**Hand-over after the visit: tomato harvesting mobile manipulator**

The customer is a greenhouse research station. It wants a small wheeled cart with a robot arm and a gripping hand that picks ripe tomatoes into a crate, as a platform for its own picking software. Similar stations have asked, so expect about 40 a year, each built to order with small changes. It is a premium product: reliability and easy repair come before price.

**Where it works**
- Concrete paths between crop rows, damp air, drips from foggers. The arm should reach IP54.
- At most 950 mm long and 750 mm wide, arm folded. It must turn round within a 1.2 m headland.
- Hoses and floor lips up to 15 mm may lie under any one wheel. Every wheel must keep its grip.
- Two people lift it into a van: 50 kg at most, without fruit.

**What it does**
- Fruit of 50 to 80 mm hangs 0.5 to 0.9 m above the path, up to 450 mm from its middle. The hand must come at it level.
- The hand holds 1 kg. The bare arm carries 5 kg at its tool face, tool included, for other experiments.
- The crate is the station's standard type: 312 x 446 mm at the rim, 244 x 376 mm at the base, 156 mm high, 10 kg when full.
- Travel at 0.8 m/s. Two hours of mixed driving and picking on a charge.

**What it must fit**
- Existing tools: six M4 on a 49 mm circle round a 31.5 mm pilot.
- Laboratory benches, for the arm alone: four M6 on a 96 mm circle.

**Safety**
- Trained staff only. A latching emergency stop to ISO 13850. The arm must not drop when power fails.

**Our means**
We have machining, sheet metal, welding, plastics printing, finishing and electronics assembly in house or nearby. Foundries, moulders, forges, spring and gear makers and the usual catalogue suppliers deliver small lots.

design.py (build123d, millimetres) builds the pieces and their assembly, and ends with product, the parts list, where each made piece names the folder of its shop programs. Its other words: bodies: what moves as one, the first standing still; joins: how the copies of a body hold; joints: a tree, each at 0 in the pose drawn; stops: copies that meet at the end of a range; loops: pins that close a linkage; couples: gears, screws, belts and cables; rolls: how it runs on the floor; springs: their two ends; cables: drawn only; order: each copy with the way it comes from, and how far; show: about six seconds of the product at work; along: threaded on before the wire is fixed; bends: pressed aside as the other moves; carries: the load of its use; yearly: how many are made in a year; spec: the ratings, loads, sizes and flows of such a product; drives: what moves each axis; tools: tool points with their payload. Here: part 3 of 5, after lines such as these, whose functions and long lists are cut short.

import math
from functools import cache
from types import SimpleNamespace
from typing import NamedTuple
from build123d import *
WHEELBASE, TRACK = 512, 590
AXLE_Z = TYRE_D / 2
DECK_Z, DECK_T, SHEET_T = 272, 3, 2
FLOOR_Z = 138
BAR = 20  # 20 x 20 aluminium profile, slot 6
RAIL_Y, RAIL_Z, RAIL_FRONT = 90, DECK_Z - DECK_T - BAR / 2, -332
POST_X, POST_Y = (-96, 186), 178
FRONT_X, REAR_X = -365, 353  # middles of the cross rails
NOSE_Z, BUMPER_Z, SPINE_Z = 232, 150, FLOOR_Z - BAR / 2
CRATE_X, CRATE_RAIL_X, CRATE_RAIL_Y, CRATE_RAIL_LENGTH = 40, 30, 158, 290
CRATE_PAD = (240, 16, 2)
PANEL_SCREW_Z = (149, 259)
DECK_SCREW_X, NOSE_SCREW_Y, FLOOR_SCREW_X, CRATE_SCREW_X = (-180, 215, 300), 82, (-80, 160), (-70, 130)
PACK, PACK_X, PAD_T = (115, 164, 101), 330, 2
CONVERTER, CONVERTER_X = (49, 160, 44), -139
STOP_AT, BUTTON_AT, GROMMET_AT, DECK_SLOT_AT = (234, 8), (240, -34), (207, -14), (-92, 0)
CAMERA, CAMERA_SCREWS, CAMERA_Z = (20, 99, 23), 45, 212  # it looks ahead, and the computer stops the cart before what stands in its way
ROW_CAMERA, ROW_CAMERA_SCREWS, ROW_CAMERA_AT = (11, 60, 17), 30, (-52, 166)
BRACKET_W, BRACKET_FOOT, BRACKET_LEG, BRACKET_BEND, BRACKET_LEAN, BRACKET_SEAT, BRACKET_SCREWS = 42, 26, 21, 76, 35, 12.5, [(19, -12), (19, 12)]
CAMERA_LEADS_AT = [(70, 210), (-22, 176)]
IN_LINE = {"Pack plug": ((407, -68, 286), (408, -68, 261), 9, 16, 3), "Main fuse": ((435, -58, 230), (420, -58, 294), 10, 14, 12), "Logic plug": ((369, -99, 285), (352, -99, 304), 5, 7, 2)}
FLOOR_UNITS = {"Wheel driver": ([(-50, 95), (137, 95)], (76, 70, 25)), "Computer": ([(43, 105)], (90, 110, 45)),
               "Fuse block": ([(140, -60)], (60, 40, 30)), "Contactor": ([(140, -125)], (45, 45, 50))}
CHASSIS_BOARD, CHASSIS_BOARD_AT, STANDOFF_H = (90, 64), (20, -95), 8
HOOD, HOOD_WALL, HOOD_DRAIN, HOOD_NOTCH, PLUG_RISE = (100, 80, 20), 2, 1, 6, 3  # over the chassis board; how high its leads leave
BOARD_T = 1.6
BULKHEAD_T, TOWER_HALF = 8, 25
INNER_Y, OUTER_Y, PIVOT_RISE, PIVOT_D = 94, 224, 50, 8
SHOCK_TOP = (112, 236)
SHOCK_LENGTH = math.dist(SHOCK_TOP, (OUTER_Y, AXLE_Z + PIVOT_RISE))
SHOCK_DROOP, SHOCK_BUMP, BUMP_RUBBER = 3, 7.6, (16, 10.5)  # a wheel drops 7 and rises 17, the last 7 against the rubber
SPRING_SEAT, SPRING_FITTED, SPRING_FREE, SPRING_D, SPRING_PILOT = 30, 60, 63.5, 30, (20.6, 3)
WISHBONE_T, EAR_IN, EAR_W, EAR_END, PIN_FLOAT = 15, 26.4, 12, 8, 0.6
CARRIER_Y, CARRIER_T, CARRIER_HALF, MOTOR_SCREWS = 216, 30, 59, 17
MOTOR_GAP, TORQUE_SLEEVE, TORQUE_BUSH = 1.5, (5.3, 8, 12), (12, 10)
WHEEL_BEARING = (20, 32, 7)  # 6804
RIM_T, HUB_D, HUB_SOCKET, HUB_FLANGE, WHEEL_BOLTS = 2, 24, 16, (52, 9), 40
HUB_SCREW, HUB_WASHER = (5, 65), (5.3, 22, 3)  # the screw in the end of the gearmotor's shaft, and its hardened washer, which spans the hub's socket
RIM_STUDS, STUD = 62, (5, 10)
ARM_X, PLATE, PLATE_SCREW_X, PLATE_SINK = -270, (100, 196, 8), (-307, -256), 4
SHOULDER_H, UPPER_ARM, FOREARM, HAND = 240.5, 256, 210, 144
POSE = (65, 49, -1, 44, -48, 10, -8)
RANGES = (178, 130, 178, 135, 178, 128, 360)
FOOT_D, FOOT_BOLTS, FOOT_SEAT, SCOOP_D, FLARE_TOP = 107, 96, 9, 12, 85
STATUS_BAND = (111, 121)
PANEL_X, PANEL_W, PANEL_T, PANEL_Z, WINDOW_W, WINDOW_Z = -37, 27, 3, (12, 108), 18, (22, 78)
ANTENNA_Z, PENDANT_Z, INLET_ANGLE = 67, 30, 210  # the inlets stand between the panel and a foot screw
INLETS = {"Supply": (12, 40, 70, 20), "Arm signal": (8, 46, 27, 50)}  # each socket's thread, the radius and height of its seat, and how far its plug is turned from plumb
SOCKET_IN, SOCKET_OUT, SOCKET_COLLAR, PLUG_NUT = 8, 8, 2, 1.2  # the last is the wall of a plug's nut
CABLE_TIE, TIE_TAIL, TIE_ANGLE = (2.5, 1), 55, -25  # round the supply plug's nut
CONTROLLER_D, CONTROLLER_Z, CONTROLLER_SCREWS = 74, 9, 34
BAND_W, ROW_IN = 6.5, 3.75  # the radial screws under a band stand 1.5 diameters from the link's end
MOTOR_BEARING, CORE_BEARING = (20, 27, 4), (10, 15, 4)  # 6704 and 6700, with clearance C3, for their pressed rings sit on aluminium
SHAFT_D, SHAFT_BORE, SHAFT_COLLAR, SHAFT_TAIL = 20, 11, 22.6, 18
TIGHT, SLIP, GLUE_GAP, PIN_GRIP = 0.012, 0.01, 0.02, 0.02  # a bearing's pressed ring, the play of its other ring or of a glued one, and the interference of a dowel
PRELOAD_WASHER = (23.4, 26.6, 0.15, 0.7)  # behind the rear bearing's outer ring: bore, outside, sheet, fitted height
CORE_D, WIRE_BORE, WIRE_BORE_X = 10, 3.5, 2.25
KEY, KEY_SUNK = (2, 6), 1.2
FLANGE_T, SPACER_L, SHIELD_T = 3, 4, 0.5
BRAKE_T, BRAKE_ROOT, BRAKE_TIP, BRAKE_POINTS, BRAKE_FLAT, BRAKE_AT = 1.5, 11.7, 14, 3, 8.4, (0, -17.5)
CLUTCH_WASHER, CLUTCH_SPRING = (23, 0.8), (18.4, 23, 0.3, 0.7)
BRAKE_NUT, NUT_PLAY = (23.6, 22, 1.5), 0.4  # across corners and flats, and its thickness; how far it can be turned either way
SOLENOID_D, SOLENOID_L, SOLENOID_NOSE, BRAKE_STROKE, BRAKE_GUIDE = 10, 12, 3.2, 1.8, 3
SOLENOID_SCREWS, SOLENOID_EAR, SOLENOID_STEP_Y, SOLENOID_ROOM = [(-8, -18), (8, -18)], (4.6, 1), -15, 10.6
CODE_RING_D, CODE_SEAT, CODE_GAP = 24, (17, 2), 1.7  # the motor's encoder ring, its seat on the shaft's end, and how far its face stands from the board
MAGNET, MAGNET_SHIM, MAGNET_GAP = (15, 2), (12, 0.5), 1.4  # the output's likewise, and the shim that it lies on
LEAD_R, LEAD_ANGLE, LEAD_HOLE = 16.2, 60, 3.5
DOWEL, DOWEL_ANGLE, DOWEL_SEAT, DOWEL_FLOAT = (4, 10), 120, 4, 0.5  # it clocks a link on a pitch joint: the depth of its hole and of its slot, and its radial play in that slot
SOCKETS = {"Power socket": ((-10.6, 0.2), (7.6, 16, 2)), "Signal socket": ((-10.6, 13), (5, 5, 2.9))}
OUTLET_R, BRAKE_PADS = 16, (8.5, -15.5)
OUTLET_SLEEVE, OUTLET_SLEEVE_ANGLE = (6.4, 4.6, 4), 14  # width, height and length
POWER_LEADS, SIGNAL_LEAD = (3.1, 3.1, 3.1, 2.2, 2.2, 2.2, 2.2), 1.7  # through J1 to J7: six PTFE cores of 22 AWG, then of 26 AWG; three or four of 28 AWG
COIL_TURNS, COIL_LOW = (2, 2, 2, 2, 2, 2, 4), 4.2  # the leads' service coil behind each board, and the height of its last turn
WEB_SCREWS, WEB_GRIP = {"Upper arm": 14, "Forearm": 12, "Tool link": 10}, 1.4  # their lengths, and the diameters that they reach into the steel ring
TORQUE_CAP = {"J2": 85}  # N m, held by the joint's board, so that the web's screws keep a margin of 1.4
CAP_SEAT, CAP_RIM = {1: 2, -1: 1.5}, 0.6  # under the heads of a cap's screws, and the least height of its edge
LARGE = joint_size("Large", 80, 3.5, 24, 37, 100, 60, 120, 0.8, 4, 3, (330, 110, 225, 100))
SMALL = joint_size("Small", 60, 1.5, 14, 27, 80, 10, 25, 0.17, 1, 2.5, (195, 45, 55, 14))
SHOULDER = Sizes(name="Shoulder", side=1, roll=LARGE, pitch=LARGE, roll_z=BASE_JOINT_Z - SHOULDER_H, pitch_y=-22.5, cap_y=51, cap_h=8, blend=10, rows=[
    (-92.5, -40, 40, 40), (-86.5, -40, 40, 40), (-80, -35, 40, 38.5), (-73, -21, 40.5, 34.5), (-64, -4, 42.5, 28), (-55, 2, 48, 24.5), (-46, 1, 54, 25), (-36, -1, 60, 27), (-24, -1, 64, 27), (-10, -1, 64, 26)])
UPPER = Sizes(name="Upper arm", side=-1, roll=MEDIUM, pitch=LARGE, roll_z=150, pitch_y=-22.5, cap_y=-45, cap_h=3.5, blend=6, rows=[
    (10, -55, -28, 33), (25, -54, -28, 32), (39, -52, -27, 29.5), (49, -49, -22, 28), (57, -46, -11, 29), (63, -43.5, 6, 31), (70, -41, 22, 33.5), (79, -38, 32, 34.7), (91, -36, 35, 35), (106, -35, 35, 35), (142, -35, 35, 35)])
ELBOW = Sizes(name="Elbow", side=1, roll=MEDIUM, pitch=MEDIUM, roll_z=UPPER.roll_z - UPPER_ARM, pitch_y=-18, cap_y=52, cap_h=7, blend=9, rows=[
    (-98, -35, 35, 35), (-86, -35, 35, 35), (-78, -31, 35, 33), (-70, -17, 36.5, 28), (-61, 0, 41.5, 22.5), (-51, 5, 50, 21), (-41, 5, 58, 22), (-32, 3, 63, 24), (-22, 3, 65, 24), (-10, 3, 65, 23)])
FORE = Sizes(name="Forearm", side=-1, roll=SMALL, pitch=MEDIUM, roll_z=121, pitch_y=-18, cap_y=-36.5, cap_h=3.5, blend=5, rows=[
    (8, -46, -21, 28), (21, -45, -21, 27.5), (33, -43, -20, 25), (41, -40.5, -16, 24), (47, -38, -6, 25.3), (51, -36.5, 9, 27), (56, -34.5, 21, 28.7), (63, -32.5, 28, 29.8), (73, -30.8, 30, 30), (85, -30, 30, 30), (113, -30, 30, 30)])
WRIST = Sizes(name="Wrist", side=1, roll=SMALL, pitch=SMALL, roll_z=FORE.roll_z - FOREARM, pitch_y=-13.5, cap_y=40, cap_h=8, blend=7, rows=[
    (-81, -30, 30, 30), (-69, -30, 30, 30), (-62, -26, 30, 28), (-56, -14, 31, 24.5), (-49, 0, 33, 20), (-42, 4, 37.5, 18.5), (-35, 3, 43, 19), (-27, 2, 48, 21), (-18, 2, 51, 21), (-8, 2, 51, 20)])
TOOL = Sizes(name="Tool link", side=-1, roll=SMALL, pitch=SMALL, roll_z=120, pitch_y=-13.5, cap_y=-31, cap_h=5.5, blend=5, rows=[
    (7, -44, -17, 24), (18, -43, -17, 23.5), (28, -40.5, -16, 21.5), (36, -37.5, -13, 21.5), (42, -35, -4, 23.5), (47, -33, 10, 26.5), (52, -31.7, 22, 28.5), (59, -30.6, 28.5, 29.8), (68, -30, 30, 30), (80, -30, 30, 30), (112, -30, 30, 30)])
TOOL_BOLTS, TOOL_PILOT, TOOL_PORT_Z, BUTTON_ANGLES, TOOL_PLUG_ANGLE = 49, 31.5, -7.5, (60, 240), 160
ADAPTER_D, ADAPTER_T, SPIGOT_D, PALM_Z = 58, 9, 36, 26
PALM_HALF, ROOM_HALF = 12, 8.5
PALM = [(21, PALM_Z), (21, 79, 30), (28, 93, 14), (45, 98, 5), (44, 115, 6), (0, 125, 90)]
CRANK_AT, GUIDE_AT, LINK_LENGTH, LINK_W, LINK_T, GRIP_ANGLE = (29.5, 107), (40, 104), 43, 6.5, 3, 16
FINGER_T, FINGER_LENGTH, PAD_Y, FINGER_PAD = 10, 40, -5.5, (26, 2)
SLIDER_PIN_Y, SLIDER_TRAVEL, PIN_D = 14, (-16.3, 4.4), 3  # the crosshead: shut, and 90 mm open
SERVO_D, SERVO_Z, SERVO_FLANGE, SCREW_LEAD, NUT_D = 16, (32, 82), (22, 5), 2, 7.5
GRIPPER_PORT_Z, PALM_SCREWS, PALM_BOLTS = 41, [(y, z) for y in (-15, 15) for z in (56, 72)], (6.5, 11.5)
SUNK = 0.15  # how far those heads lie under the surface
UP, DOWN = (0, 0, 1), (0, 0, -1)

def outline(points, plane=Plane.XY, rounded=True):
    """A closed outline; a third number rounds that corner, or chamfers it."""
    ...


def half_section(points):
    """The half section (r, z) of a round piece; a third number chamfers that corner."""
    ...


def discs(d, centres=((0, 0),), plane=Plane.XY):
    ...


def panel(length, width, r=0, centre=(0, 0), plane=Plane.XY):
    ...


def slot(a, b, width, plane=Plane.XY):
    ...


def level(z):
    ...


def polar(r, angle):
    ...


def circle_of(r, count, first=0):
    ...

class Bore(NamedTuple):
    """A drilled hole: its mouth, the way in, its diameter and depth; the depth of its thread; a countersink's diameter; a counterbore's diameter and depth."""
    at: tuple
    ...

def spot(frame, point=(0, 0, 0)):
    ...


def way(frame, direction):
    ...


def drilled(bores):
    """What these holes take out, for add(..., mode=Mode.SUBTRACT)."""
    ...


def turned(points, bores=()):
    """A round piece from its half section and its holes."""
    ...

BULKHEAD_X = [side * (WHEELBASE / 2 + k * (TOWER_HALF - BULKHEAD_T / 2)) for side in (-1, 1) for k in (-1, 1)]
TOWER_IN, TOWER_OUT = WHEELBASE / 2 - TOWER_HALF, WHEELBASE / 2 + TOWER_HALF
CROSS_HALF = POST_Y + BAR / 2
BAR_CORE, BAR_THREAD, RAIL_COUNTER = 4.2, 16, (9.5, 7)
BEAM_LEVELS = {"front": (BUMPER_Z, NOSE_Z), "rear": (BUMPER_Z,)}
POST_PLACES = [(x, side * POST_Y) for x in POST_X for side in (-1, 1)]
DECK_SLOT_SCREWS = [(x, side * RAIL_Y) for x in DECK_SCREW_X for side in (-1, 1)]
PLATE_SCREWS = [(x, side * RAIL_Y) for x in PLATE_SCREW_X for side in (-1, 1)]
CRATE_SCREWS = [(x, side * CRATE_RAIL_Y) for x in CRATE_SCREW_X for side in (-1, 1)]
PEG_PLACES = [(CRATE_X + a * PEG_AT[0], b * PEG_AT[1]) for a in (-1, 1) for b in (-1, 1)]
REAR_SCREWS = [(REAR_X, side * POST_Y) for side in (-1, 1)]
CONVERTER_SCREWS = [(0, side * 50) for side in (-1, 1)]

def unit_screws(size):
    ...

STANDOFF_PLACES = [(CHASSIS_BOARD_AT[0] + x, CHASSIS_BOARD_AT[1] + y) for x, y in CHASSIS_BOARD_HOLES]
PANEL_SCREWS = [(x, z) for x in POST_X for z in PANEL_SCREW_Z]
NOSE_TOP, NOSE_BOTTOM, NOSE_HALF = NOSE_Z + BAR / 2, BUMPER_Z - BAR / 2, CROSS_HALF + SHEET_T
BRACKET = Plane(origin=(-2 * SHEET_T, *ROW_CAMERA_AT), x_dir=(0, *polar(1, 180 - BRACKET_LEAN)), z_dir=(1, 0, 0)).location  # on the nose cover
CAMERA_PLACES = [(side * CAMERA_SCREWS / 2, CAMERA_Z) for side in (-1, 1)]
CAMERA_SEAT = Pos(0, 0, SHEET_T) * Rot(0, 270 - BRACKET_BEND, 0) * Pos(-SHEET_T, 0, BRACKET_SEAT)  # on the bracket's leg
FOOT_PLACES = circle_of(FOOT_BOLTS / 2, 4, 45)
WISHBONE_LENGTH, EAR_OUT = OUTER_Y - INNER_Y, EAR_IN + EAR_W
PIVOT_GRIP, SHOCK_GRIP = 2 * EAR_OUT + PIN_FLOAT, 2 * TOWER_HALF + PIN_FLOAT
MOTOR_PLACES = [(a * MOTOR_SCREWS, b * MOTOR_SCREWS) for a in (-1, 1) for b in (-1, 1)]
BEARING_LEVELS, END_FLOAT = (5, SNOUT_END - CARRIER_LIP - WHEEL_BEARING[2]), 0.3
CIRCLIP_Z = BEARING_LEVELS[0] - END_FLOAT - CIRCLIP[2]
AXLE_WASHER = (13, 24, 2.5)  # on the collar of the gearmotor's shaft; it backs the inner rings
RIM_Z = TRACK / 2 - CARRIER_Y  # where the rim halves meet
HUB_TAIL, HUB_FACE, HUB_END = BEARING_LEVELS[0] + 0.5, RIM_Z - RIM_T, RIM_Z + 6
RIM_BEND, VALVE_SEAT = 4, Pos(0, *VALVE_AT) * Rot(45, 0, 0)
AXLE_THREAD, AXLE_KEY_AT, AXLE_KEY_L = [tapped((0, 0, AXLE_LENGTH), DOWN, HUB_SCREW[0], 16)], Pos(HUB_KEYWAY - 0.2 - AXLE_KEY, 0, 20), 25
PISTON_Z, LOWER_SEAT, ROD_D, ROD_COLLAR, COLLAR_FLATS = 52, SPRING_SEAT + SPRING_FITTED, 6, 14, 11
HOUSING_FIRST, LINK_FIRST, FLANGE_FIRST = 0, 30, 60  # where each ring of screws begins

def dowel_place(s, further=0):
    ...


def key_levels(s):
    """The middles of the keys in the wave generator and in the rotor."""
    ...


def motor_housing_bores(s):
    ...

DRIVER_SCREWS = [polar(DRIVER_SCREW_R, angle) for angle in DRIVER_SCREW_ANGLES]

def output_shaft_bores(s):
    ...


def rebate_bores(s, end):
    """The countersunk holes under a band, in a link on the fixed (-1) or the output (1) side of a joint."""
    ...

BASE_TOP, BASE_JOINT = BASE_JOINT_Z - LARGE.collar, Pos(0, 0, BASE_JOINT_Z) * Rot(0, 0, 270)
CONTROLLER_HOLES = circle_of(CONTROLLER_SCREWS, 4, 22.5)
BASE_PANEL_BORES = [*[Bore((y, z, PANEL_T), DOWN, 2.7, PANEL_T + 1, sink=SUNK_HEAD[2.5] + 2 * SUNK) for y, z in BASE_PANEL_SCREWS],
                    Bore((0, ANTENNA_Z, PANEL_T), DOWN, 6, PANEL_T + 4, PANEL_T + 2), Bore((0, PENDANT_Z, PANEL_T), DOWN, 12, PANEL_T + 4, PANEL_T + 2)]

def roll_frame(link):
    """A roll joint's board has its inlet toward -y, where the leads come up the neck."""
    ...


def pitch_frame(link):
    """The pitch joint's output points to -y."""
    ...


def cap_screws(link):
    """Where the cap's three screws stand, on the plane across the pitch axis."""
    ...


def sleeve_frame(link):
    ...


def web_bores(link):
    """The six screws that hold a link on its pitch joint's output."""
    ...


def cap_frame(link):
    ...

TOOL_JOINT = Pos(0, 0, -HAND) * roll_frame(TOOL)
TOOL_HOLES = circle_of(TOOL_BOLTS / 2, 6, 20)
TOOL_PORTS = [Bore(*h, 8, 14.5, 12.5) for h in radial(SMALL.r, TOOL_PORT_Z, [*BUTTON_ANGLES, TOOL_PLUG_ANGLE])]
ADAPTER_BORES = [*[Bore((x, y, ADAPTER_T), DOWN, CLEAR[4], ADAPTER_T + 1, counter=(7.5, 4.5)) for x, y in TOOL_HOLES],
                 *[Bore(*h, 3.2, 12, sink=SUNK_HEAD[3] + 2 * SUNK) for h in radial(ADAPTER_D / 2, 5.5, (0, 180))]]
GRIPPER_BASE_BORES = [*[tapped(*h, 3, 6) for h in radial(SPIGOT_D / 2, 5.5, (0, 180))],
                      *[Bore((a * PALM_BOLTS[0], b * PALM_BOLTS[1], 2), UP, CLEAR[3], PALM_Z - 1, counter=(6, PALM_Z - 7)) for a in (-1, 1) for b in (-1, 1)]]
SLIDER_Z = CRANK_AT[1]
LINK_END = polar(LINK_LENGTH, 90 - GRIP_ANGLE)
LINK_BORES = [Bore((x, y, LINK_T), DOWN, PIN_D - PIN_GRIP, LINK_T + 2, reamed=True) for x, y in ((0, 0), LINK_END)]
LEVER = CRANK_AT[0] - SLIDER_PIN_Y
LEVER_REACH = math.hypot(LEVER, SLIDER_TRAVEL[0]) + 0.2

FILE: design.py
@cache
def make_finger_link(crank):
    """One side of a finger's parallelogram; the crank has a slotted lever for the crosshead's pin."""
    with BuildPart() as link:
        extrude(slot((0, 0), LINK_END, LINK_W), LINK_T)
        if crank:
            extrude(slot((-LINK_W / 4, 0), (-LEVER_REACH, 0), LINK_W + 0.9), LINK_T)
            extrude(slot((0.2 - LEVER, 0), (-LEVER_REACH, 0), PIN_D + 0.3), LINK_T, mode=Mode.SUBTRACT)
        add(drilled(LINK_BORES), mode=Mode.SUBTRACT)
    return link.part


FINGER_PINS = [(0, 0), (GUIDE_AT[0] - CRANK_AT[0], GUIDE_AT[1] - CRANK_AT[1])]
FINGER_BORES = [Bore((x, y, FINGER_T), DOWN, PIN_D + 0.05, FINGER_T + 2, reamed=True) for x, y in FINGER_PINS]


@cache
def make_finger():
    with BuildPart() as finger:
        extrude(outline([(-4, -3.5, 3), (13, -8, 3), (16, 0, 3), (5, 6, 6), (1, 24, 50), (-2, FINGER_LENGTH, 1), (PAD_Y, FINGER_LENGTH, 1), (PAD_Y, 12, 4)]), FINGER_T)
        add(drilled(FINGER_BORES), mode=Mode.SUBTRACT)
    return finger.part


@cache
def make_finger_pad():
    with BuildPart() as pad:
        extrude(panel(FINGER_T, FINGER_PAD[0], 2), FINGER_PAD[1])
    return pad.part


CROSSHEAD_H = 8
CROSSHEAD_BORES = [*[Bore((side * SLIDER_PIN_Y, 0, FINGER_T), DOWN, PIN_D - PIN_GRIP, FINGER_T + 2, reamed=True) for side in (-1, 1)],
                   Bore((0, CROSSHEAD_H / 2, FINGER_T / 2), (0, -1, 0), NUT_D, CROSSHEAD_H + 2, reamed=True)]


@cache
def make_crosshead():
    with BuildPart() as head:
        extrude(slot((-SLIDER_PIN_Y, 0), (SLIDER_PIN_Y, 0), CROSSHEAD_H), FINGER_T)
        add(drilled(CROSSHEAD_BORES), mode=Mode.SUBTRACT)
    return head.part


@cache
def make_servo():
    """Gearmotor, encoder and RS485 driver in one case; its flange lies in the palm's nest"""
    with BuildPart() as servo:
        extrude(discs(SERVO_D, plane=level(SERVO_Z[0])), SERVO_Z[1] - SERVO_Z[0] - 1)
        extrude(panel(*SERVO_FLANGE, 2.2, (0, SERVO_Z[1] - SERVO_FLANGE[1] / 2), Plane.YZ), ROOM_HALF - 0.03, both=True)
        extrude(discs(5.06, plane=level(SERVO_Z[1])), -12, mode=Mode.SUBTRACT)
    return servo.part


@cache
def make_lead_screw():
    return turned([(0, SERVO_Z[1] - 11.8), (2.5, SERVO_Z[1] - 11.8), (2.5, 117.5, 0.5), (0, 117.5)])


@cache
def make_lead_nut():
    z = CROSSHEAD_H / 2
    return turned([(2.53, -z - 1.5), (4.9, -z - 1.5), (4.9, -z), (NUT_D / 2 - 0.02, -z), (NUT_D / 2 - 0.02, z, 0.3), (2.53, z)])


@cache
def make_gripper_plug():
    """z runs out of the palm's side: a square neck with a collar inside, and the straight plug."""
    with BuildPart() as plug:
        extrude(panel(8, 8), -4)
        extrude(discs(10.5, plane=level(-4.05)), -2)
        extrude(panel(8, 8, plane=level(-4)), -0.05)
        revolve(half_section([(0, 0), (5, 0), (5, 3), (3.6, 3), (3.6, 26, 1), (0, 26)]))
    return plug.part


# ================================================================ where each copy stands, what it moves with, and the order of assembly
AT, BODIES, JOINS, JOINTS, COUPLES, DRIVES, LOOPS, STOPS, SPRINGS, BENDS, WHEELS = {}, {"cart": []}, [], [], [], [], [], [], [], [], []
SCREWS, HERE = {}, Location()
X, Y = (1, 0, 0), (0, 1, 0)


def put(piece, place, body="cart"):
    """Sets a copy, and gives its name."""
    AT.setdefault(piece, []).append(place)
    BODIES.setdefault(body, []).append(name := f"{piece}-{len(AT[piece])}")
    return name


def frame_at(origin, z, x=None):
    return Plane(origin=origin, z_dir=z, x_dir=x).location


def step(copies, frame, direction, travel):
    return {"put": [copies] if isinstance(copies, str) else copies, "from": way(frame, direction), "travel": travel}


def back(direction):
    return tuple(-v for v in direction)


def screws(kind, d, length, frame, seats, body="cart", travel=None):
    """Screws at seats (point, way in), and the steps that put them. All are set with medium thread locker."""
    piece, steps = f"{ {'ISO4762': 'Cap', 'ISO7380': 'Button', 'ISO14581': 'Sunk'}[kind]} screw M{d}x{length}", {}
    SCREWS[piece] = kind, d, length
    for point, along, *_ in seats:
        place = frame * frame_at(point, back(along)) * Pos(0, 0, -SUNK * (kind == "ISO14581"))
        steps.setdefault(tuple(along), []).append(put(piece, place, body))
    return [step(names, frame, back(along), travel or length + 10) for along, names in steps.items()]


def slot_screws(seats):
    """Screws through 2 mm sheet into slot nuts: with a washer they fill the nut and stay clear of the slot's floor."""
    along = seats[0][1]
    washers = [put("Washer", frame_at(point, back(along))) for point, _ in seats]
    return [step(washers, HERE, back(along), 10), *screws("ISO7380", 5, 8, HERE, [(tuple(Vector(point) - Vector(along)), along) for point, _ in seats])]


def downward(places, z):
    return [((x, y, z), DOWN) for x, y in places]


def upward(places, z):
    return [((x, y, z), UP) for x, y in places]


def join(a, b, how):
    JOINS.append([a, b, how])


def joint(name, on, moves, frame, axis, kind="hinge", **more):
    JOINTS.append({"name": name, "type": kind, "on": on, "moves": moves, "at": spot(frame), "axis": way(frame, axis), **more})


def bearing(size, place, outer_on, inner_on, pressed, seat):
    """Both rings of a ball bearing, each on its body. The ring that turns against the load is pressed on its seat, unless a screw clamps it; the other is a slip fit."""
    rings = {ring: put(f"Bearing {size} {ring} ring", place, body) for ring, body in (("outer", outer_on), ("inner", inner_on))}
    if pressed:
        join(rings[pressed], seat, "press")
    return list(rings.values())


def group(name, steps, frame, direction, travel):
    return [{"group": name, "steps": steps}, step("@" + name, frame, direction, travel)]


def slot_nuts(places, outward, along):
    return [put("Slot nut", frame_at(p, outward, along)) for p in places]


def lay_tower(end):
    """Two bulkheads with their spacers, screwed to the spine and to the beams that carry the cross rails."""
    out, inward, axle = (end, 0, 0), (-end, 0, 0), "front" if end < 0 else "rear"
    beams = BEAM_LEVELS[axle]
    plates = [put(f"{axle.capitalize()} bulkhead", frame_at((end * x, 0, 0), out, (0, end, 0))) for x in (TOWER_IN, TOWER_OUT - BULKHEAD_T)]
    spacers = [put("Bulkhead spacer", frame_at((end * (TOWER_IN + BULKHEAD_T), 0, z), out)) for z in (SPINE_Z, *beams)]
    steps = [step(plates[0], HERE, out, 60), step(spacers, HERE, out, 60), step(plates[1], HERE, out, 60)]
    steps += screws("ISO4762", 5, 60, HERE, [((end * TOWER_OUT, 0, SPINE_Z), inward)])
    for z in beams:
        steps.append(step(put("Front beam" if end < 0 else "Short post", frame_at((end * TOWER_OUT, 0, z), out, UP)), HERE, out, 60))
    return steps + screws("ISO4762", 5, 60, HERE, [((end * TOWER_IN, 0, z), out) for z in beams])


def swing(stroke):
    """The wishbones' angle when the shock is that much longer."""
    run, rise = SHOCK_TOP[0] - INNER_Y, SHOCK_TOP[1] - AXLE_Z - PIVOT_RISE
    reach = math.hypot(run, rise)
    return round(math.degrees(math.atan2(rise, run) - math.acos((reach ** 2 + WISHBONE_LENGTH ** 2 - (SHOCK_LENGTH + stroke) ** 2) / (2 * reach * WISHBONE_LENGTH))), 2)

def lay_corner(name, end, side):
    """Wishbones, shock, carrier and drive of one wheel. Gives the steps for these, and those for the wheel."""
    frame = Pos(end * WHEELBASE / 2, 0, 0) * Rot(0, 0, 90 - 90 * side)
    axle = frame * frame_at((0, CARRIER_Y, AXLE_Z), Y, (-1, 0, 0))
    carrier_body, wheel_body, damper, rod_body = f"{name} carrier", f"{name} wheel", f"{name} shock", f"{name} shock rod"
    low, high = AXLE_Z - PIVOT_RISE, AXLE_Z + PIVOT_RISE

    def pin(piece, y, z, half, grip, body):
        copy = put(piece, frame * frame_at((half + PIN_FLOAT / 2, y, z), X), body)
        over_floor = {"put": [copy], "path": [[round(v * length, 1) for v in way(frame, along)] for along, length in ((X, 86), (UP, 35), (Y, 150))]}
        return [over_floor if (y, z) == (INNER_Y, high) else step(copy, frame, X, 100), step(put("E-clip", frame * frame_at((half + PIN_FLOAT / 2 - grip - 0.75, y, z), X, (0, -1, 0)), body), frame, Y, 15)]

    steps = []
    for which, z in (("lower", low), ("upper", high)):
        body = f"{name} {which} wishbone"
        arm = put("Wishbone", frame * Pos(0, INNER_Y, z - WISHBONE_T / 2), body)
        made = [step(arm, frame, UP, 30)]
        for k in (-1, 1):
            bushes = [put("Bush", frame * frame_at((k * EAR_IN, y, z), (k, 0, 0)), body) for y in (INNER_Y, OUTER_Y)]
            made.append(step(bushes, frame, (-k, 0, 0), 20))
            for bush in bushes:
                join(bush, arm, "press")
        steps += group(body, made, frame, Y, 80) + pin("Pivot pin", INNER_Y, z, EAR_OUT, PIVOT_GRIP, "cart")
        joint(body, "cart", body, frame * Pos(0, INNER_Y, z), X, range=[swing(SHOCK_DROOP), swing(-SHOCK_BUMP)])

    carrier, hub = put("Wheel carrier", axle, carrier_body), put("Hub", axle, wheel_body)
    rings = [bearing(6804, axle * Pos(0, 0, z), carrier_body, wheel_body, pressed, hub) for z, pressed in zip(BEARING_LEVELS, (None, "inner"))]
    face = axle * Pos(0, 0, -MOTOR_GAP)
    motor, shaft = put("Gearmotor", face, carrier_body), put("Gearmotor shaft", face, wheel_body)
    sleeves, rubbers = [[put(piece, face * Pos(x, y, z), carrier_body) for x, y in MOTOR_PLACES] for piece, z in (("Torque sleeve", 0), ("Torque bush", TORQUE_SLEEVE[2] - TORQUE_BUSH[1]))]
    JOINS.extend([rubber, carrier, "press"] for rubber in rubbers)
    keyed = [step([motor, shaft], axle, DOWN, 60), step(sleeves + rubbers, axle, UP, 20), *screws("ISO4762", 5, 20, face, downward(MOTOR_PLACES, TORQUE_SLEEVE[2]), carrier_body),
             step(put("Axle washer", axle * Pos(0, 0, BEARING_LEVELS[0] - AXLE_WASHER[2]), wheel_body), axle, UP, 40), step(put("Axle key", face * AXLE_KEY_AT, wheel_body), axle, X, 6)]
    drive = [step(carrier, axle, UP, 40), step(rings[1], axle, DOWN, 70), step(put("Bearing spacer", axle * Pos(0, 0, BEARING_LEVELS[0] + WHEEL_BEARING[2]), wheel_body), axle, DOWN, 70),
             step(rings[0], axle, DOWN, 40), {"put": [put("Circlip", axle * Pos(0, 0, CIRCLIP_Z), carrier_body)], "in_place": "wound"}, *group(f"{name} gearmotor", keyed, axle, DOWN, 60),
             step(hub, axle, UP, 70), step(put("Hub washer", axle * Pos(0, 0, HUB_END), wheel_body), axle, UP, 10), *screws("ISO4762", *HUB_SCREW, axle, downward([(0, 0)], HUB_END + HUB_WASHER[2]), wheel_body)]
    steps += group(carrier_body, drive, frame, Y, 220) + pin("Pivot pin", OUTER_Y, low, EAR_OUT, PIVOT_GRIP, carrier_body)

    shock = frame * frame_at((0, *SHOCK_TOP), (0, OUTER_Y - SHOCK_TOP[0], high - SHOCK_TOP[1]), X)
    body, rod = put("Shock body", shock, damper), put("Shock rod", shock, rod_body)
    spring = put("Front spring" if end < 0 else "Rear spring", shock * Pos(0, 0, SPRING_SEAT), damper)
    rubber, seat = put("Bump rubber", shock * Pos(0, 0, LOWER_SEAT - SPRING_PILOT[1]), rod_body), put("Spring seat", shock * Pos(0, 0, LOWER_SEAT), rod_body)
    BENDS.append([rubber, body])
    under_spring = {"put": [seat], "path": [way(shock, (0, 0, -2)), way(shock, (-SPRING_D - 5, 0, 0))]}
    steps += group(damper, [step([body, rod, rubber], shock, DOWN, 120), step(spring, shock, UP, 110), under_spring], frame, (0, 0.6, 0.8), 80)
    steps += pin("Pivot pin", OUTER_Y, high, EAR_OUT, PIVOT_GRIP, carrier_body) + pin("Shock pin", *SHOCK_TOP, TOWER_HALF, SHOCK_GRIP, "cart")
    joint(carrier_body, f"{name} lower wishbone", carrier_body, frame * Pos(0, OUTER_Y, low), X)
    joint(damper, "cart", damper, shock, X)
    joint(f"{name} stroke", damper, rod_body, shock * Pos(0, 0, PISTON_Z), UP, "slide", range=[-SHOCK_BUMP, SHOCK_DROOP])
    for stroke in (-SHOCK_BUMP, SHOCK_DROOP):
        STOPS.extend({"joint": f"{name} {which}", "at": at, "between": [rod, body]} for which, at in (("stroke", stroke), ("lower wishbone", swing(stroke)), ("upper wishbone", swing(stroke))))
    LOOPS.extend({"between": [other, carrier_body], "at": spot(frame, (0, OUTER_Y, high)), "axis": way(frame, X)} for other in (f"{name} upper wishbone", rod_body))
    SPRINGS.append({"copy": spring, "from": [damper, spot(shock, (0, 0, SPRING_SEAT))], "to": [rod_body, spot(shock, (0, 0, LOWER_SEAT))]})

    middle = axle * Pos(0, 0, RIM_Z)
    outer = middle * Rot(0, 0, 60 * (2 if end < 0 else 1))
    rim, inner = put("Rim half", outer, wheel_body), put("Inner rim half", middle * Rot(180, 0, 0), wheel_body)
    tyre, valve = put("Tyre", middle, wheel_body), put("Valve", outer * VALVE_SEAT, wheel_body)
    studs, nuts = [[put(piece, middle * Rot(0, 0, 60 * k) * frame_at((RIM_STUDS / 2, 0, z), DOWN, Y), wheel_body) for k in range(6)] for piece, z in (("Rim stud", RIM_T), ("Rim nut", -RIM_T))]
    JOINS.extend([stud, rim, "press"] for stud in studs)
    join(valve, rim, "press")  # the stem is part of the inner tube, whose pressure holds it in the rim
    built = [step(rim, axle, UP, 60), step(studs, axle, UP, 20), step(valve, outer * VALVE_SEAT, DOWN, 40), step(tyre, axle, DOWN, 120), step(inner, axle, DOWN, 60), step(nuts, axle, DOWN, 50)]
    wheel = [*group(wheel_body, built, axle, UP, 120), *screws("ISO7380", 6, 12, middle, downward(circle_of(WHEEL_BOLTS / 2, 6), RIM_T), wheel_body, 50)]
    JOINTS.append({"name": wheel_body, "type": "hinge", "on": carrier_body, "moves": wheel_body, "at": spot(middle), "axis": [0, -1, 0]})
    DRIVES.append({"joint": wheel_body, "by": [motor, shaft], "rated": 11, "peak": 28, "speed": 400, "brake": True})
    WHEELS.append([wheel_body, tyre])
    return steps, wheel


CORNERS = {"front left": (-1, -1), "front right": (-1, 1), "rear left": (1, -1), "rear right": (1, 1)}
FLOOR_TOP, DECK_UNDER = FLOOR_Z + SHEET_T, DECK_Z - DECK_T
NOSE = Pos(FRONT_X - BAR / 2, 0, 0)


def lay_cart():
    """The frame, its running gear and its electrics, up to the arm's foot plate."""
    steps = [step(put("Spine rail", frame_at((-TOWER_IN, 0, SPINE_Z), X, UP)), HERE, UP, 30), step(slot_nuts([(x, 0, FLOOR_Z) for x in FLOOR_SCREW_X[:1]], UP, X), HERE, back(X), 170),
             step(slot_nuts([(x, 0, FLOOR_Z) for x in FLOOR_SCREW_X[1:]], UP, X), HERE, X, 90), *lay_tower(-1), *lay_tower(1)]
    floor = put("Floor plate", Pos(0, 0, FLOOR_Z))
    standoffs = [put("Standoff", Pos(x, y, FLOOR_Z)) for x, y in STANDOFF_PLACES]
    tray = [step(floor, HERE, UP, 30), step(standoffs, HERE, DOWN, 20), step(put("Chassis board", Pos(*CHASSIS_BOARD_AT, FLOOR_Z + STANDOFF_H)), HERE, UP, 30),
            step(put("Board hood", Pos(*CHASSIS_BOARD_AT, FLOOR_TOP)), HERE, UP, 30), *screws("ISO7380", 3, 20, HERE, downward(STANDOFF_PLACES, FLOOR_TOP + HOOD[2]))]
    for standoff in standoffs:
        join(standoff, floor, "press")
    for piece, (places, size) in FLOOR_UNITS.items():
        units = [put(piece, Pos(x, y, FLOOR_TOP)) for x, y in places]
        tray += [step(units, HERE, UP, 60), *screws("ISO7380", 4, 8, HERE, upward([(x + u, y + v) for x, y in places for u, v in unit_screws(size)], FLOOR_Z))]
    steps += group("tray", tray, HERE, UP, 130) + slot_screws(downward([(x, 0) for x in FLOOR_SCREW_X], FLOOR_TOP))
    for side in (-1, 1):
        steps.append(step(put("Top rail", frame_at((RAIL_FRONT, side * RAIL_Y, RAIL_Z), X, UP)), HERE, UP, 30))
        steps += [step(slot_nuts([(x, side * RAIL_Y, DECK_UNDER)], UP, X), HERE, X, REAR_X - x + 10) for x in sorted(PLATE_SCREW_X + DECK_SCREW_X)]
        steps += screws("ISO4762", 5, 25, HERE, downward([(x, side * RAIL_Y) for x in BULKHEAD_X], DECK_UNDER - RAIL_COUNTER[1]))
    wheels = []
    for name, (end, side) in CORNERS.items():
        gear, wheel = lay_corner(name, end, side)
        steps, wheels = steps + gear, wheels + wheel

    for x, top, post in ((FRONT_X, NOSE_Z, "Short post"), (REAR_X, RAIL_Z, "Rear post")):
        lower, upper = [put("Cross rail", frame_at((x, -CROSS_HALF, z), Y, UP)) for z in (BUMPER_Z, top)]
        gate = [step(lower, HERE, UP, 30), step([put(post, Pos(x, side * POST_Y, BUMPER_Z + BAR / 2)) for side in (-1, 1)], HERE, UP, 30),
                *screws("ISO7380", 5, 30, HERE, upward([(x, side * POST_Y) for side in (-1, 1)], BUMPER_Z - BAR / 2)), step(upper, HERE, UP, 30)]
        if x < 0:
            gate += [step(slot_nuts([(x, side * NOSE_SCREW_Y, NOSE_TOP)], UP, Y), HERE, (0, side, 0), 130) for side in (-1, 1)]
        steps += group("front gate" if x < 0 else "rear gate", gate, HERE, (x / abs(x), 0, 0), 60)
    steps += screws("ISO7380", 5, 30, HERE, [((REAR_X + BAR / 2, y, z), back(X)) for y, z in ((0, BUMPER_Z), (-RAIL_Y, RAIL_Z), (RAIL_Y, RAIL_Z))])
    cover, bracket, seat = put("Nose cover", NOSE), NOSE * BRACKET, NOSE * BRACKET * CAMERA_SEAT
    liners = [put("Nose grommet", NOSE * frame_at((-SHEET_T, y, z), back(X))) for y, z in CAMERA_LEADS_AT]
    JOINS.extend([liner, cover, "snap"] for liner in liners)
    row = [step(put("Camera bracket", bracket), HERE, back(X), 30), step(put("Row camera", seat), seat, back(X), 30),
           *screws("ISO4762", 2, 6, seat, [((SHEET_T, side * ROW_CAMERA_SCREWS / 2, 0), back(X)) for side in (-1, 1)])]
    camera = [step(cover, HERE, UP, 30), step(liners, HERE, back(X), 15), *group("row camera", row, HERE, back(X), 30), *screws("ISO7380", 4, 8, bracket, upward(BRACKET_SCREWS, 0)),
              step([put("Bracket nut", bracket * Pos(x, y, 2 * SHEET_T)) for x, y in BRACKET_SCREWS], HERE, X, 15), step(put("Depth camera", NOSE * Pos(-SHEET_T, 0, CAMERA_Z)), HERE, back(X), 30),
              *screws("ISO7380", 3, 6, NOSE, [((0, y, z), back(X)) for y, z in CAMERA_PLACES])]
    steps += group("nose", camera, HERE, back(X), 60) + screws("ISO7380", 5, 30, NOSE, [((-SHEET_T, 0, z), X) for z in (BUMPER_Z, NOSE_Z)])
    steps += screws("ISO7380", 5, 30, HERE, downward([(FRONT_X, side * POST_Y) for side in (-1, 1)], NOSE_TOP + SHEET_T))
    steps += slot_screws(downward([(FRONT_X, side * NOSE_SCREW_Y) for side in (-1, 1)], NOSE_TOP + SHEET_T))

    steps += [step([put("Middle post", Pos(x, y, FLOOR_TOP)) for x, y in POST_PLACES], HERE, UP, 140), *screws("ISO7380", 5, 12, HERE, upward(POST_PLACES, FLOOR_Z))]
    for z in PANEL_SCREW_Z:
        steps.append(step([nut for side in (-1, 1) for nut in slot_nuts([(x, side * CROSS_HALF, z) for x in POST_X], (0, side, 0), UP)], HERE, UP, DECK_Z - z + 10))

    deck = put("Deck", Pos(0, 0, DECK_UNDER))
    top = [step(deck, HERE, UP, 30)]
    for side in (-1, 1):
        rail = [step(put("Crate rail", frame_at((CRATE_RAIL_X - CRATE_RAIL_LENGTH / 2, side * CRATE_RAIL_Y, DECK_Z + BAR / 2), X, UP)), HERE, UP, 30)]
        rail += [step(slot_nuts([(x, side * CRATE_RAIL_Y, DECK_Z)], DOWN, X), HERE, (k, 0, 0), 70) for k, x in zip((-1, 1), CRATE_SCREW_X)]
        top += group(f"crate rail {side + 2}", rail, HERE, UP, 30)
    converter = Pos(CONVERTER_X, 0, DECK_Z)
    case = [put("Converter", converter), *[put("Converter end", converter * Rot(0, 0, turn) * Pos(0, 3 - CONVERTER[1] / 2, 0)) for turn in (0, 180)]]
    grommet = put("Deck grommet", Pos(*GROMMET_AT, DECK_Z))
    join(grommet, deck, "snap")
    top += [*screws("ISO7380", 5, 8, HERE, upward(CRATE_SCREWS, DECK_UNDER)), step([put("Crate peg", Pos(x, y, DECK_Z)) for x, y in PEG_PLACES], HERE, UP, 20),
            *screws("ISO7380", 5, 12, HERE, upward(PEG_PLACES, DECK_UNDER)), step(case, HERE, UP, 60), *screws("ISO7380", 4, 8, converter, upward(CONVERTER_SCREWS, -DECK_T)),
            step([put(piece, Pos(*STOP_AT, DECK_Z)) for piece in ("Stop button", "Stop mushroom")], HERE, UP, 60), step(put("Stop button nut", Pos(*STOP_AT, DECK_UNDER - 3)), HERE, DOWN, 50),
            step(put("Power button", Pos(*BUTTON_AT, DECK_Z)), HERE, UP, 50), step(put("Power button nut", Pos(*BUTTON_AT, DECK_UNDER - 3)), HERE, DOWN, 40), step(grommet, HERE, UP, 15)]
    steps += group("deck", top, HERE, UP, 80) + screws("ISO7380", 5, 8, HERE, downward(DECK_SLOT_SCREWS, DECK_Z)) + screws("ISO7380", 5, 12, HERE, downward(POST_PLACES, DECK_Z))
    steps += screws("ISO7380", 5, 35, HERE, downward(REAR_SCREWS, DECK_Z))
    for side, piece in ((-1, "Left side panel"), (1, "Right side panel")):
        steps.append(step(put(piece, frame_at((0, side * CROSS_HALF, 0), (0, side, 0), (-side, 0, 0))), HERE, (0, side, 0), 50))
        steps += slot_screws([((x, side * (CROSS_HALF + SHEET_T), z), (0, -side, 0)) for x, z in PANEL_SCREWS])
    steps += [*wheels, step(put("Foot plate", Pos(ARM_X, 0, DECK_Z)), HERE, UP, 30), *screws("ISO4762", 5, 12, HERE, downward(PLATE_SCREWS, DECK_Z + PLATE[2] - PLATE_SINK))]
    return steps, deck


def lay_joint(name, s, fixed, output, on, moves):
    """One joint module between two bodies, built aside as a group: fixed and output are its frames on them."""
    motor = f"{name} motor"

    def part(piece, z=0, body=on, frame=fixed):
        return put(piece, frame * Pos(0, 0, z), body)

    housing, rear, coils, screen = part(f"{s.name} motor housing"), part(f"{s.name} rear housing"), part(f"{s.name} stator"), part(f"{s.name} shield", s.plate)
    shaft, magnets, wave = [part(f"{s.name} {piece}", 0, motor) for piece in ("motor shaft", "rotor", "wave generator")]
    flexspline, ring, core = part(f"{s.name} reducer fixed ring"), part(f"{s.name} reducer output ring", 0, moves, output), part(f"{s.name} output shaft", 0, moves, output)
    keys = [put("Key", fixed * Pos(SHAFT_D / 2 - KEY_SUNK, 0, z), motor) for z in key_levels(s)]
    front_bearing, rear_bearing = [bearing(6704, fixed * Pos(0, 0, z), on, motor, "inner", shaft) for z in (s.wall, s.plate - MOTOR_BEARING[2])]
    core_bearings = [bearing(6700, fixed * Pos(0, 0, z), motor, moves, "outer", shaft) for z in (s.nose - CORE_BEARING[2], s.tail)]
    seal, spacer, preload = part("Shaft seal", s.seal), part("Rotor spacer", s.plate, motor), part("Preload washer", s.plate - MOTOR_BEARING[2] - PRELOAD_WASHER[3])
    clutch = [part("Friction washer", s.disc + BRAKE_T, motor), part("Brake disc", s.disc, f"{name} brake disc"), part("Friction washer", s.disc - CLUTCH_WASHER[1], motor),
              *[part("Brake spring", s.nut + n * CLUTCH_SPRING[2], motor) for n in reversed(range(s.springs))], part("Brake nut", s.nut - BRAKE_NUT[2], motor)]
    motor_ring = part("Motor encoder ring", s.board + CODE_GAP, motor)
    shim, output_ring = part("Magnet shim", s.tail - MAGNET_SHIM[1], moves, output), part("Output encoder ring", s.board + MAGNET_GAP, moves, output)
    board = put("Joint board", fixed * Pos(0, 0, s.board) * Rot(180, 0, 0), on)
    sockets = [put(name, fixed * Pos(*at, s.board - BOARD_T) * Rot(180, 0, 0), on) for name, (at, _) in SOCKETS.items()]
    brake = [part("Brake solenoid", s.solenoid), put("Brake pin", fixed * Pos(*BRAKE_AT, s.solenoid + SOLENOID_NOSE), on)]
    k, lining = int(name[1]) - 1, put("Lead sleeve", fixed * Pos(*polar(LEAD_R, LEAD_ANGLE), s.cup), on)
    reducer = [step([flexspline, ring, wave], fixed, UP, 40)]
    if k % 2:  # the gear maker presses the dowel into the bare output ring, on an anvil, before he closes the bearing round it: no force passes the rollers
        dowel = put("Link dowel", output * Pos(*dowel_place(s), s.front - DOWEL_SEAT), moves)
        join(dowel, ring, "press")
        reducer = group(f"{name} reducer", [step(ring, fixed, UP, 40), step(dowel, fixed, UP, 15), step([flexspline, wave], fixed, DOWN, 40)], fixed, UP, 40)
    for a, b, how in ((lining, rear, "press"), (coils, housing, "glue"), (screen, rear, "glue"), (seal, housing, "press"), (front_bearing[0], housing, "glue"),
                      (wave, shaft, "glue"), (motor_ring, shaft, "glue"), (output_ring, core, "glue")):
        join(a, b, how)
    JOINS.extend([socket, board, "solder"] for socket in sockets)
    relief = put("Outlet sleeve", fixed * Rot(0, 0, OUTLET_SLEEVE_ANGLE) * frame_at((OUTLET_R + 0.35, -OUTLET_SLEEVE[2] / 2, s.board - BOARD_T - OUTLET_SLEEVE[1] / 2), Y, X), on)
    join(relief, board, "glue")
    rotor_steps = [step(shaft, fixed, UP, 60), step(keys[1], fixed, X, 10), step(magnets, fixed, DOWN, 50), step(spacer, fixed, DOWN, 30), step(rear_bearing, fixed, DOWN, 20), step(front_bearing, fixed, UP, 30),
                   step(keys[0], fixed, X, 10), step(core_bearings[0], fixed, UP, 10), step(core_bearings[1], fixed, DOWN, 10)]
    steps = [step(housing, fixed, UP, 60), step(seal, fixed, UP, 10), step(coils, fixed, DOWN, 50), *group(f"{name} rotor", rotor_steps, fixed, DOWN, 80),
             *group(f"{name} rear", [step(rear, fixed, UP, 30), step(preload, fixed, UP, 10), step(lining, fixed, UP, 10), step(screen, fixed, UP, 10)], fixed, DOWN, 30),
             *screws("ISO14581", 2, 4, fixed, motor_housing_bores(s)[6:], on), step(part(f"{s.name} O-ring", s.back + 0.375), fixed, UP, 30),
             *reducer, *screws("ISO4762", 2.5, 6, fixed, upward(circle_of(s.r - 6, 6, HOUSING_FIRST), s.back - FLANGE_T), on, 60),
             step(part(f"{s.name} O-ring", s.front - 0.375, moves, output), fixed, UP, 10), step(core, fixed, UP, 90), *screws("ISO14581", 2.5, 6, output, output_shaft_bores(s)[6:9], moves),
             *[step(layer, fixed, DOWN, 20) for layer in clutch], *[step(layer, fixed, DOWN, 20) for layer in (motor_ring, shim, output_ring)],
             step(brake, fixed, DOWN, 25), *screws("ISO4762", 2, 6, fixed, upward(SOLENOID_SCREWS, s.solenoid - SOLENOID_EAR[1]), on),
             *group(f"{name} driver", [step(board, fixed, DOWN, 10), step([*sockets, relief], fixed, DOWN, 10)], fixed, DOWN, 25), *screws("ISO4762", 2, 6, fixed, upward(DRIVER_SCREWS, s.board - BOARD_T), on)]
    joint(name, on, moves, fixed, UP if k % 2 == 0 else DOWN, range=[-RANGES[k] - POSE[k], RANGES[k] - POSE[k]])
    joint(motor, on, motor, fixed, UP if k % 2 == 0 else DOWN)
    joint(f"{name} brake slip", motor, f"{name} brake disc", fixed * Pos(0, 0, s.disc), UP, holds_by=[clutch[2], clutch[1]])
    COUPLES.append({"follows": motor, "drive": name, "ratio": s.ratio + 1, "between": [wave, ring], "unit": True})  # one turn more, since the rigid ring is the output
    DRIVES.append({"joint": name, "by": [coils, magnets], "rated": s.rated, "peak": TORQUE_CAP.get(name, s.peak), "speed": 180 if s is LARGE else 225, "brake": True})
    return group(f"{name} module", steps, fixed, UP, 90)


def rebate_steps(s, frame, end, body):
    """A ring of radial screws, and their band."""
    band = put(f"{s.name} band", frame * Pos(0, 0, end * (s.collar + BAND_W / 2) - BAND_W / 2 + 0.1), body)
    return [*screws("ISO14581", 2.5, 6, frame, rebate_bores(s, end), body), {"put": [band], "in_place": "threaded"}]


def cap_steps(link, frame, body):
    cap = frame * cap_frame(link)
    return [step(put(f"{link.name} cap", cap, body), cap, UP, 15), *screws("ISO4762", 2, 6, cap, downward(cap_screws(link), CAP_SEAT[link.side]), body)]


BASE = Pos(ARM_X, 0, DECK_Z + PLATE[2])
PAIRS = ((SHOULDER, UPPER), (ELBOW, FORE), (WRIST, TOOL))
LINKS = [link for pair in PAIRS for link in pair]
FRAMES = [BASE * Rot(0, 0, 180)]  # the base, the six links and the tool flange
for k, reach in enumerate((SHOULDER_H, UPPER_ARM, FOREARM, HAND)):
    FRAMES.append(FRAMES[-1] * Pos(0, 0, reach) * Rot(0, 0, POSE[2 * k]))
    if k < 3:
        FRAMES.append(FRAMES[-1] * Rot(0, POSE[2 * k + 1], 0))
LINK_BODIES = ["cart", "shoulder", "upper arm", "elbow", "forearm", "wrist", "tool link", "hand"]
# Each joint's size, and its frames on the link before and on the link after
MODULES = [(LARGE, BASE * BASE_JOINT, FRAMES[1] * roll_frame(SHOULDER))]
for k, (head, arm) in enumerate(PAIRS):
    a, b, after = FRAMES[2 * k + 1:2 * k + 4]
    MODULES += [(head.pitch, a * pitch_frame(head), b * pitch_frame(arm)), (arm.roll, b * roll_frame(arm), after * (roll_frame(PAIRS[k + 1][0]) if k < 2 else TOOL_JOINT))]
BASE_PANEL = BASE * frame_at((PANEL_X, 0, 0), back(X), back(Y))
INLET_FRAMES = {name: BASE * Rot(0, 0, INLET_ANGLE) * frame_at((r, 0, z), X, Y) * Rot(0, 0, turn) for name, (_, r, z, turn) in INLETS.items()}
HAND_FRAME = FRAMES[-1]
TOOL_SOCKET = HAND_FRAME * Rot(0, 0, TOOL_PLUG_ANGLE) * frame_at((SMALL.r, 0, TOOL_PORT_Z), X, back(Y))
GRIPPER_SOCKET = HAND_FRAME * frame_at((0, PALM[0][0], GRIPPER_PORT_Z), Y, X)


def lay_arm():
    """The base with its controller, then joint and link in turn. A joint comes with its leads, and is plugged to those of the last before it is pushed home, or under the cap.
    The base is wired on the bench. Each socket's cores go through its hole with bare contacts and get their plug at the open foot; they are long enough to plug the board in front of it."""
    face = BASE_PANEL * Pos(0, 0, PANEL_T)
    plug, stub = [put(piece, face * Pos(0, PENDANT_Z, 0)) for piece in ("Pendant plug", "Pendant stub")]
    sockets, plugs = [[step(put(f"{name} {piece}", frame), frame, UP, 20) for name, frame in INLET_FRAMES.items()] for piece in ("socket", "plug")]
    base = [step(put("Arm base", BASE), BASE, UP, 30), *sockets, step(put("Controller board", BASE * Pos(0, 0, CONTROLLER_Z - BOARD_T)), BASE, DOWN, 30),
            *screws("ISO4762", 2.5, 6, BASE, upward(CONTROLLER_HOLES, CONTROLLER_Z - BOARD_T), travel=30), step(put("Base panel", BASE_PANEL), BASE_PANEL, UP, 30),
            *screws("ISO14581", 2.5, 8, BASE_PANEL, BASE_PANEL_BORES[:2]), step(put("Antenna", face * Pos(0, ANTENNA_Z, 0)), face, UP, 20), step([plug, stub], face, UP, 20),
            {"put": [put("Status band", BASE * Pos(0, 0, STATUS_BAND[0] + 0.1))], "in_place": "threaded"}]
    steps = group("base", base, BASE, UP, 30) + screws("ISO4762", 6, 16, BASE, downward(FOOT_PLACES, FOOT_SEAT), travel=140) + plugs
    tie = put("Cable tie", INLET_FRAMES["Supply"] * Rot(0, 0, TIE_ANGLE) * Pos(0, 0, SOCKET_OUT - CABLE_TIE[0]))
    join(tie, plugs[0]["put"][0], "tie")
    steps.append({"put": [tie], "in_place": "tied"})
    for k, (s, fixed, output) in enumerate(MODULES):
        on, moves, frame = LINK_BODIES[k], LINK_BODIES[k + 1], FRAMES[k + 1]
        steps += lay_joint(f"J{k + 1}", s, fixed, output, on, moves) + rebate_steps(s, fixed, -1, on)
        link = put(LINKS[k].name if k < 6 else "Tool flange", frame, moves)
        if k < 6:
            steps.append(step(link, output, UP, 20))
        else:  # buttons and socket are screwed in and wired while the flange is open
            fittings = [step(put(piece, place, moves), place, UP, 20) for piece, place in (*[("Teach button", frame * port.mouth) for port in TOOL_PORTS[:2]], ("Tool plug", TOOL_SOCKET))]
            steps += group("flange", [step(link, output, UP, 20), *fittings], output, UP, 20)
        if k % 2 == 0:
            steps += rebate_steps(s, output, 1, moves)
        else:
            guard = put("Cable sleeve", frame * sleeve_frame(LINKS[k]), moves)
            join(guard, link, "glue")
            steps.append(step(guard, output, UP, 15))
            seats = [(tuple(Vector(b.at) + Vector(b.along) * b.counter[1]), b.along) for b in web_bores(LINKS[k])]
            steps += screws("ISO4762", s.bolt, WEB_SCREWS[LINKS[k].name], frame, seats, moves) + cap_steps(LINKS[k - 1], FRAMES[k], on) + cap_steps(LINKS[k], frame, moves)
    return steps

def lay_gripper():
    """The linkage is laid into the near half of the palm, layer by layer."""
    frame, flat = HAND_FRAME, HAND_FRAME * Plane.YZ.location
    slider = frame * Pos(0, 0, SLIDER_Z)
    palm, servo, screw, nut = put("Palm", flat, "hand"), put("Grip servo", frame, "hand"), put("Lead screw", frame, "grip screw"), put("Lead nut", slider, "crosshead")
    head = put("Crosshead", flat * Pos(0, SLIDER_Z, -FINGER_T / 2), "crosshead")
    head_pins = [put("Crosshead pin", flat * Pos(side * SLIDER_PIN_Y, SLIDER_Z, -10), "crosshead") for side in (-1, 1)]
    join(nut, head, "glue")
    for pin in head_pins:
        join(pin, head, "press")
    layers, pins, fingers, gap = ([], []), [], [], FINGER_T / 2 + 0.2
    for side, name in ((1, "lower"), (-1, "upper")):
        half = flat * Rot(0, 90 - 90 * side, 0)
        for piece, pivot, body in (("Crank link", CRANK_AT, f"{name} crank"), ("Guide link", GUIDE_AT, f"{name} guide")):
            plates = [put(piece, half * Pos(*pivot, z), body) for z in (-gap - LINK_T, gap)][::side]
            ends = [put("Palm pin", half * Pos(*pivot, -PALM_HALF), body), put("Finger pin", half * Pos(pivot[0] + LINK_END[0], pivot[1] + LINK_END[1], -8), body)]
            JOINS.extend([pin, plate, "press"] for pin in ends for plate in plates)
            layers[0].append(plates[0]), layers[1].append(plates[1]), pins.extend(ends)
            joint(body, "hand", body, half * Pos(*pivot, 0), UP)
        knuckle = half * Pos(CRANK_AT[0] + LINK_END[0], CRANK_AT[1] + LINK_END[1], 0)
        finger = put("Finger", knuckle * Pos(0, 0, -FINGER_T / 2), f"{name} finger")
        pad = put("Finger pad", knuckle * frame_at((PAD_Y, FINGER_LENGTH - 1 - FINGER_PAD[0] / 2, 0), back(X), UP), f"{name} finger")
        join(pad, finger, "glue")
        fingers += [step(finger, flat, UP, 25), step(pad, knuckle, back(X), 10)]
        joint(f"{name} finger", f"{name} crank", f"{name} finger", knuckle, UP)
        LOOPS.append({"between": [f"{name} guide", f"{name} finger"], "at": spot(knuckle, (*FINGER_PINS[1], 0)), "axis": way(flat, UP)})
        LOOPS.append({"between": [f"{name} crank", "crosshead"], "type": "slot", "at": spot(half, (SLIDER_PIN_Y, SLIDER_Z, 0)), "axis": way(flat, UP), "along": way(half, X)})
    joint("grip", "hand", "crosshead", slider, UP, "slide", range=list(SLIDER_TRAVEL))
    joint("grip screw", "hand", "grip screw", slider, UP)
    STOPS.extend({"joint": "grip", "at": end, "between": [head_pins[0], palm]} for end in SLIDER_TRAVEL)
    COUPLES.append({"follows": "grip screw", "drive": "grip", "ratio": -360 / SCREW_LEAD, "between": [screw, nut], "unit": True})
    DRIVES.append({"joint": "grip screw", "by": [servo, screw], "rated": 0.11, "peak": 0.18, "speed": 2880})  # 120 N and 16 mm/s at the crosshead
    lid = flat * Rot(0, 180, 0)
    steps = [step(palm, flat, UP, 20), step(layers[0], flat, UP, 20), step(pins, flat, UP, 30), *fingers,
             *group("grip drive", [step([servo, screw, nut], frame, UP, 20), step(head, frame, UP, 25), step(head_pins, flat, UP, 25)], flat, UP, 30),
             step(layers[1], flat, UP, 20), step(put("Gripper plug", GRIPPER_SOCKET, "hand"), flat, UP, 20), step(put("Palm lid", lid, "hand"), flat, UP, 20),
             *screws("ISO4762", 2.5, 12, lid, upward(PALM_SCREWS, 5 - PALM_HALF), "hand"), step(put("Gripper base", frame, "hand"), frame, DOWN, 20),
             *screws("ISO4762", 3, 10, frame, upward([b.at[:2] for b in GRIPPER_BASE_BORES[2:]], PALM_Z - 5), "hand", 35)]
    return [step(put("Gripper adapter", frame, "hand"), frame, UP, 20), *screws("ISO4762", 4, 10, frame, downward(TOOL_HOLES, ADAPTER_T - 4.5), "hand"),
            *group("gripper", steps, frame, UP, 20), *screws("ISO14581", 3, 16, frame, ADAPTER_BORES[6:], "hand")]


def in_line_frame(name):
    a, b = IN_LINE[name][:2]
    along = Vector(b) - Vector(a)
    return frame_at(a, along, Vector(Y).cross(along))


def lay_load(deck):
    pads = [put("Pack pad", Pos(PACK_X - 10, side * 45, DECK_Z)) for side in (-1, 1)]
    pack, crate = put("Battery pack", Pos(PACK_X, 0, DECK_Z + PAD_T)), put("Crate", Pos(CRATE_X, 0, DECK_Z + BAR + CRATE_PAD[2]))
    strips = [put("Crate pad", Pos(CRATE_X, side * CRATE_RAIL_Y, DECK_Z + BAR)) for side in (-1, 1)]
    JOINS.extend([pad, other, "glue"] for pad in pads for other in (deck, pack))  # each half of a pad is stuck on, and the pack peels off between them
    for k, strip in enumerate(strips, 1):
        join(strip, f"Crate rail-{k}", "glue")
        join(crate, strip, "rests")
    in_line = [step(put(name, in_line_frame(name)), HERE, back(Y), 40) for name in IN_LINE]
    return [step(pads, HERE, UP, 20), step(pack, HERE, UP, 80), *in_line, step(strips, HERE, UP, 20), step(crate, HERE, UP, 40)]


CART_STEPS, DECK_COPY = lay_cart()
ORDER = CART_STEPS + lay_arm() + lay_gripper() + lay_load(DECK_COPY)


# ================================================================ cables
def on(body, frame, *points):
    """Stations of a cable on one body; three more numbers give the way through that point."""
    return [(body, spot(frame, p[:3]), p[3:] and way(frame, p[3:])) for p in points]


def cable(d, finish, stations):
    places = [Vector(*p) for _, p, _ in stations]
    chords = [(b - a).normalized() for a, b in zip(places, places[1:])]
    ways = [Vector(*given) if given else u + v for (_, _, given), u, v in zip(stations, [chords[0], *chords], [*chords, chords[-1]])]
    return {"d": d, "finish": finish, "through": [[body, p, [round(v, 3) for v in w.normalized()]] for (body, p, _), w in zip(stations, ways)]}


RED_LEAD, BLACK_LEAD, GREY_LEAD = "#b3261e plastic", "black rubber", "#8d9296 plastic"


def lead_d(k, side):
    """Of the power (1) or the signal (-1) lead that passes a joint."""
    return POWER_LEADS[k] if side > 0 else SIGNAL_LEAD


def half_apart(k):
    return (POWER_LEADS[k] + SIGNAL_LEAD) / 4 + 0.05


def curl(k, side, z, out):
    """A lead leaves its bore upward (1) or downward (-1), bends over into that level and turns right, until it runs round the axis at -45 degrees.
    Gives the stations, and the radius that the pair has reached."""
    bend = 3 * POWER_LEADS[k]
    over = [(bend - x, side * WIRE_BORE_X + side * (half_apart(k) - WIRE_BORE_X) * a / 90, z + out * (y - bend), y, 0, out * x) for a in (0, 45, 90) for x, y in [polar(bend, a)]]
    turn = [(bend + y, x - bend, z) for a in (45, 90, 135) for x, y in [polar(bend + side * half_apart(k), a)]]
    return over + turn, bend * (1 + math.sqrt(2))


def through_joint(k, side):
    """From the outlet of a joint's board through one bore of the output shaft. The service coil between them takes the joint's range like a clock spring, and grows by 40% at most."""
    s, fixed, output = MODULES[k]
    top, start = s.board - BOARD_T, POSE[k] * (-1) ** k - 45
    sweep = 360 * COIL_TURNS[k] + start

    def height(left):
        return min(COIL_LOW + (POWER_LEADS[k] + 0.2) * (left - 90) / 360, max(lead_d(k, side) / 2, OUTLET_SLEEVE[1] / 2 + (left - OUTLET_SLEEVE_ANGLE) / 25))

    entry, reach = curl(k, side, top - height(sweep), -1)
    count = round(sweep / 40)
    angles = [0, *[OUTLET_SLEEVE_ANGLE + (sweep - OUTLET_SLEEVE_ANGLE) * n / count for n in range(count)]]
    coil = [(*polar(OUTLET_R + (reach - OUTLET_R) * max(0, 1 - (sweep - left) / 200) + side * half_apart(k), left), top - height(left)) for left in angles]
    inward = [(*p[:3], *back(p[3:])) for p in entry[::-1]]
    return on(LINK_BODIES[k], fixed, *coil) + on(LINK_BODIES[k + 1], output, *inward, (0, side * WIRE_BORE_X, s.face - 1, *UP))


def slack_turn(k, side, room, z, angle):
    """On a joint's output a lead makes one turn in a room of that radius, and leaves it in that level and at that angle.
    This gives the 60 mm that it takes to plug the next joint, or the flange, in front of its seat."""
    s, _, output = MODULES[k]
    bend = 3 * POWER_LEADS[k]
    entry, reach = curl(k, side, s.face + bend, 1)
    last, sweep = math.hypot(bend, room) - bend, 290 - angle
    ring = [(*polar(reach + (last - reach) * n / 7 + side * half_apart(k), -45 - sweep * n / 7), s.face + bend + (z - s.face - bend) * n / 7) for n in range(1, 8)]
    return on(LINK_BODIES[k + 1], output, *entry, *ring) + on(LINK_BODIES[k + 1], output * Rot(0, 0, angle), (room, side * half_apart(k), z, *X))


def into_socket(k, side, *way_in, aside=0):
    """The last stations of a lead, from these points of the joint's frame (x, height over the board) to its plug on that joint's board."""
    (s, fixed, _), ((x, y), (length, _, _)) = MODULES[k], SOCKETS["Power socket" if side > 0 else "Signal socket"]
    top = s.board - BOARD_T
    return on(LINK_BODIES[k], fixed, *[(u, y - aside, top - h) for u, h in way_in], (x - length / 2, y, top - 1.6, *X))
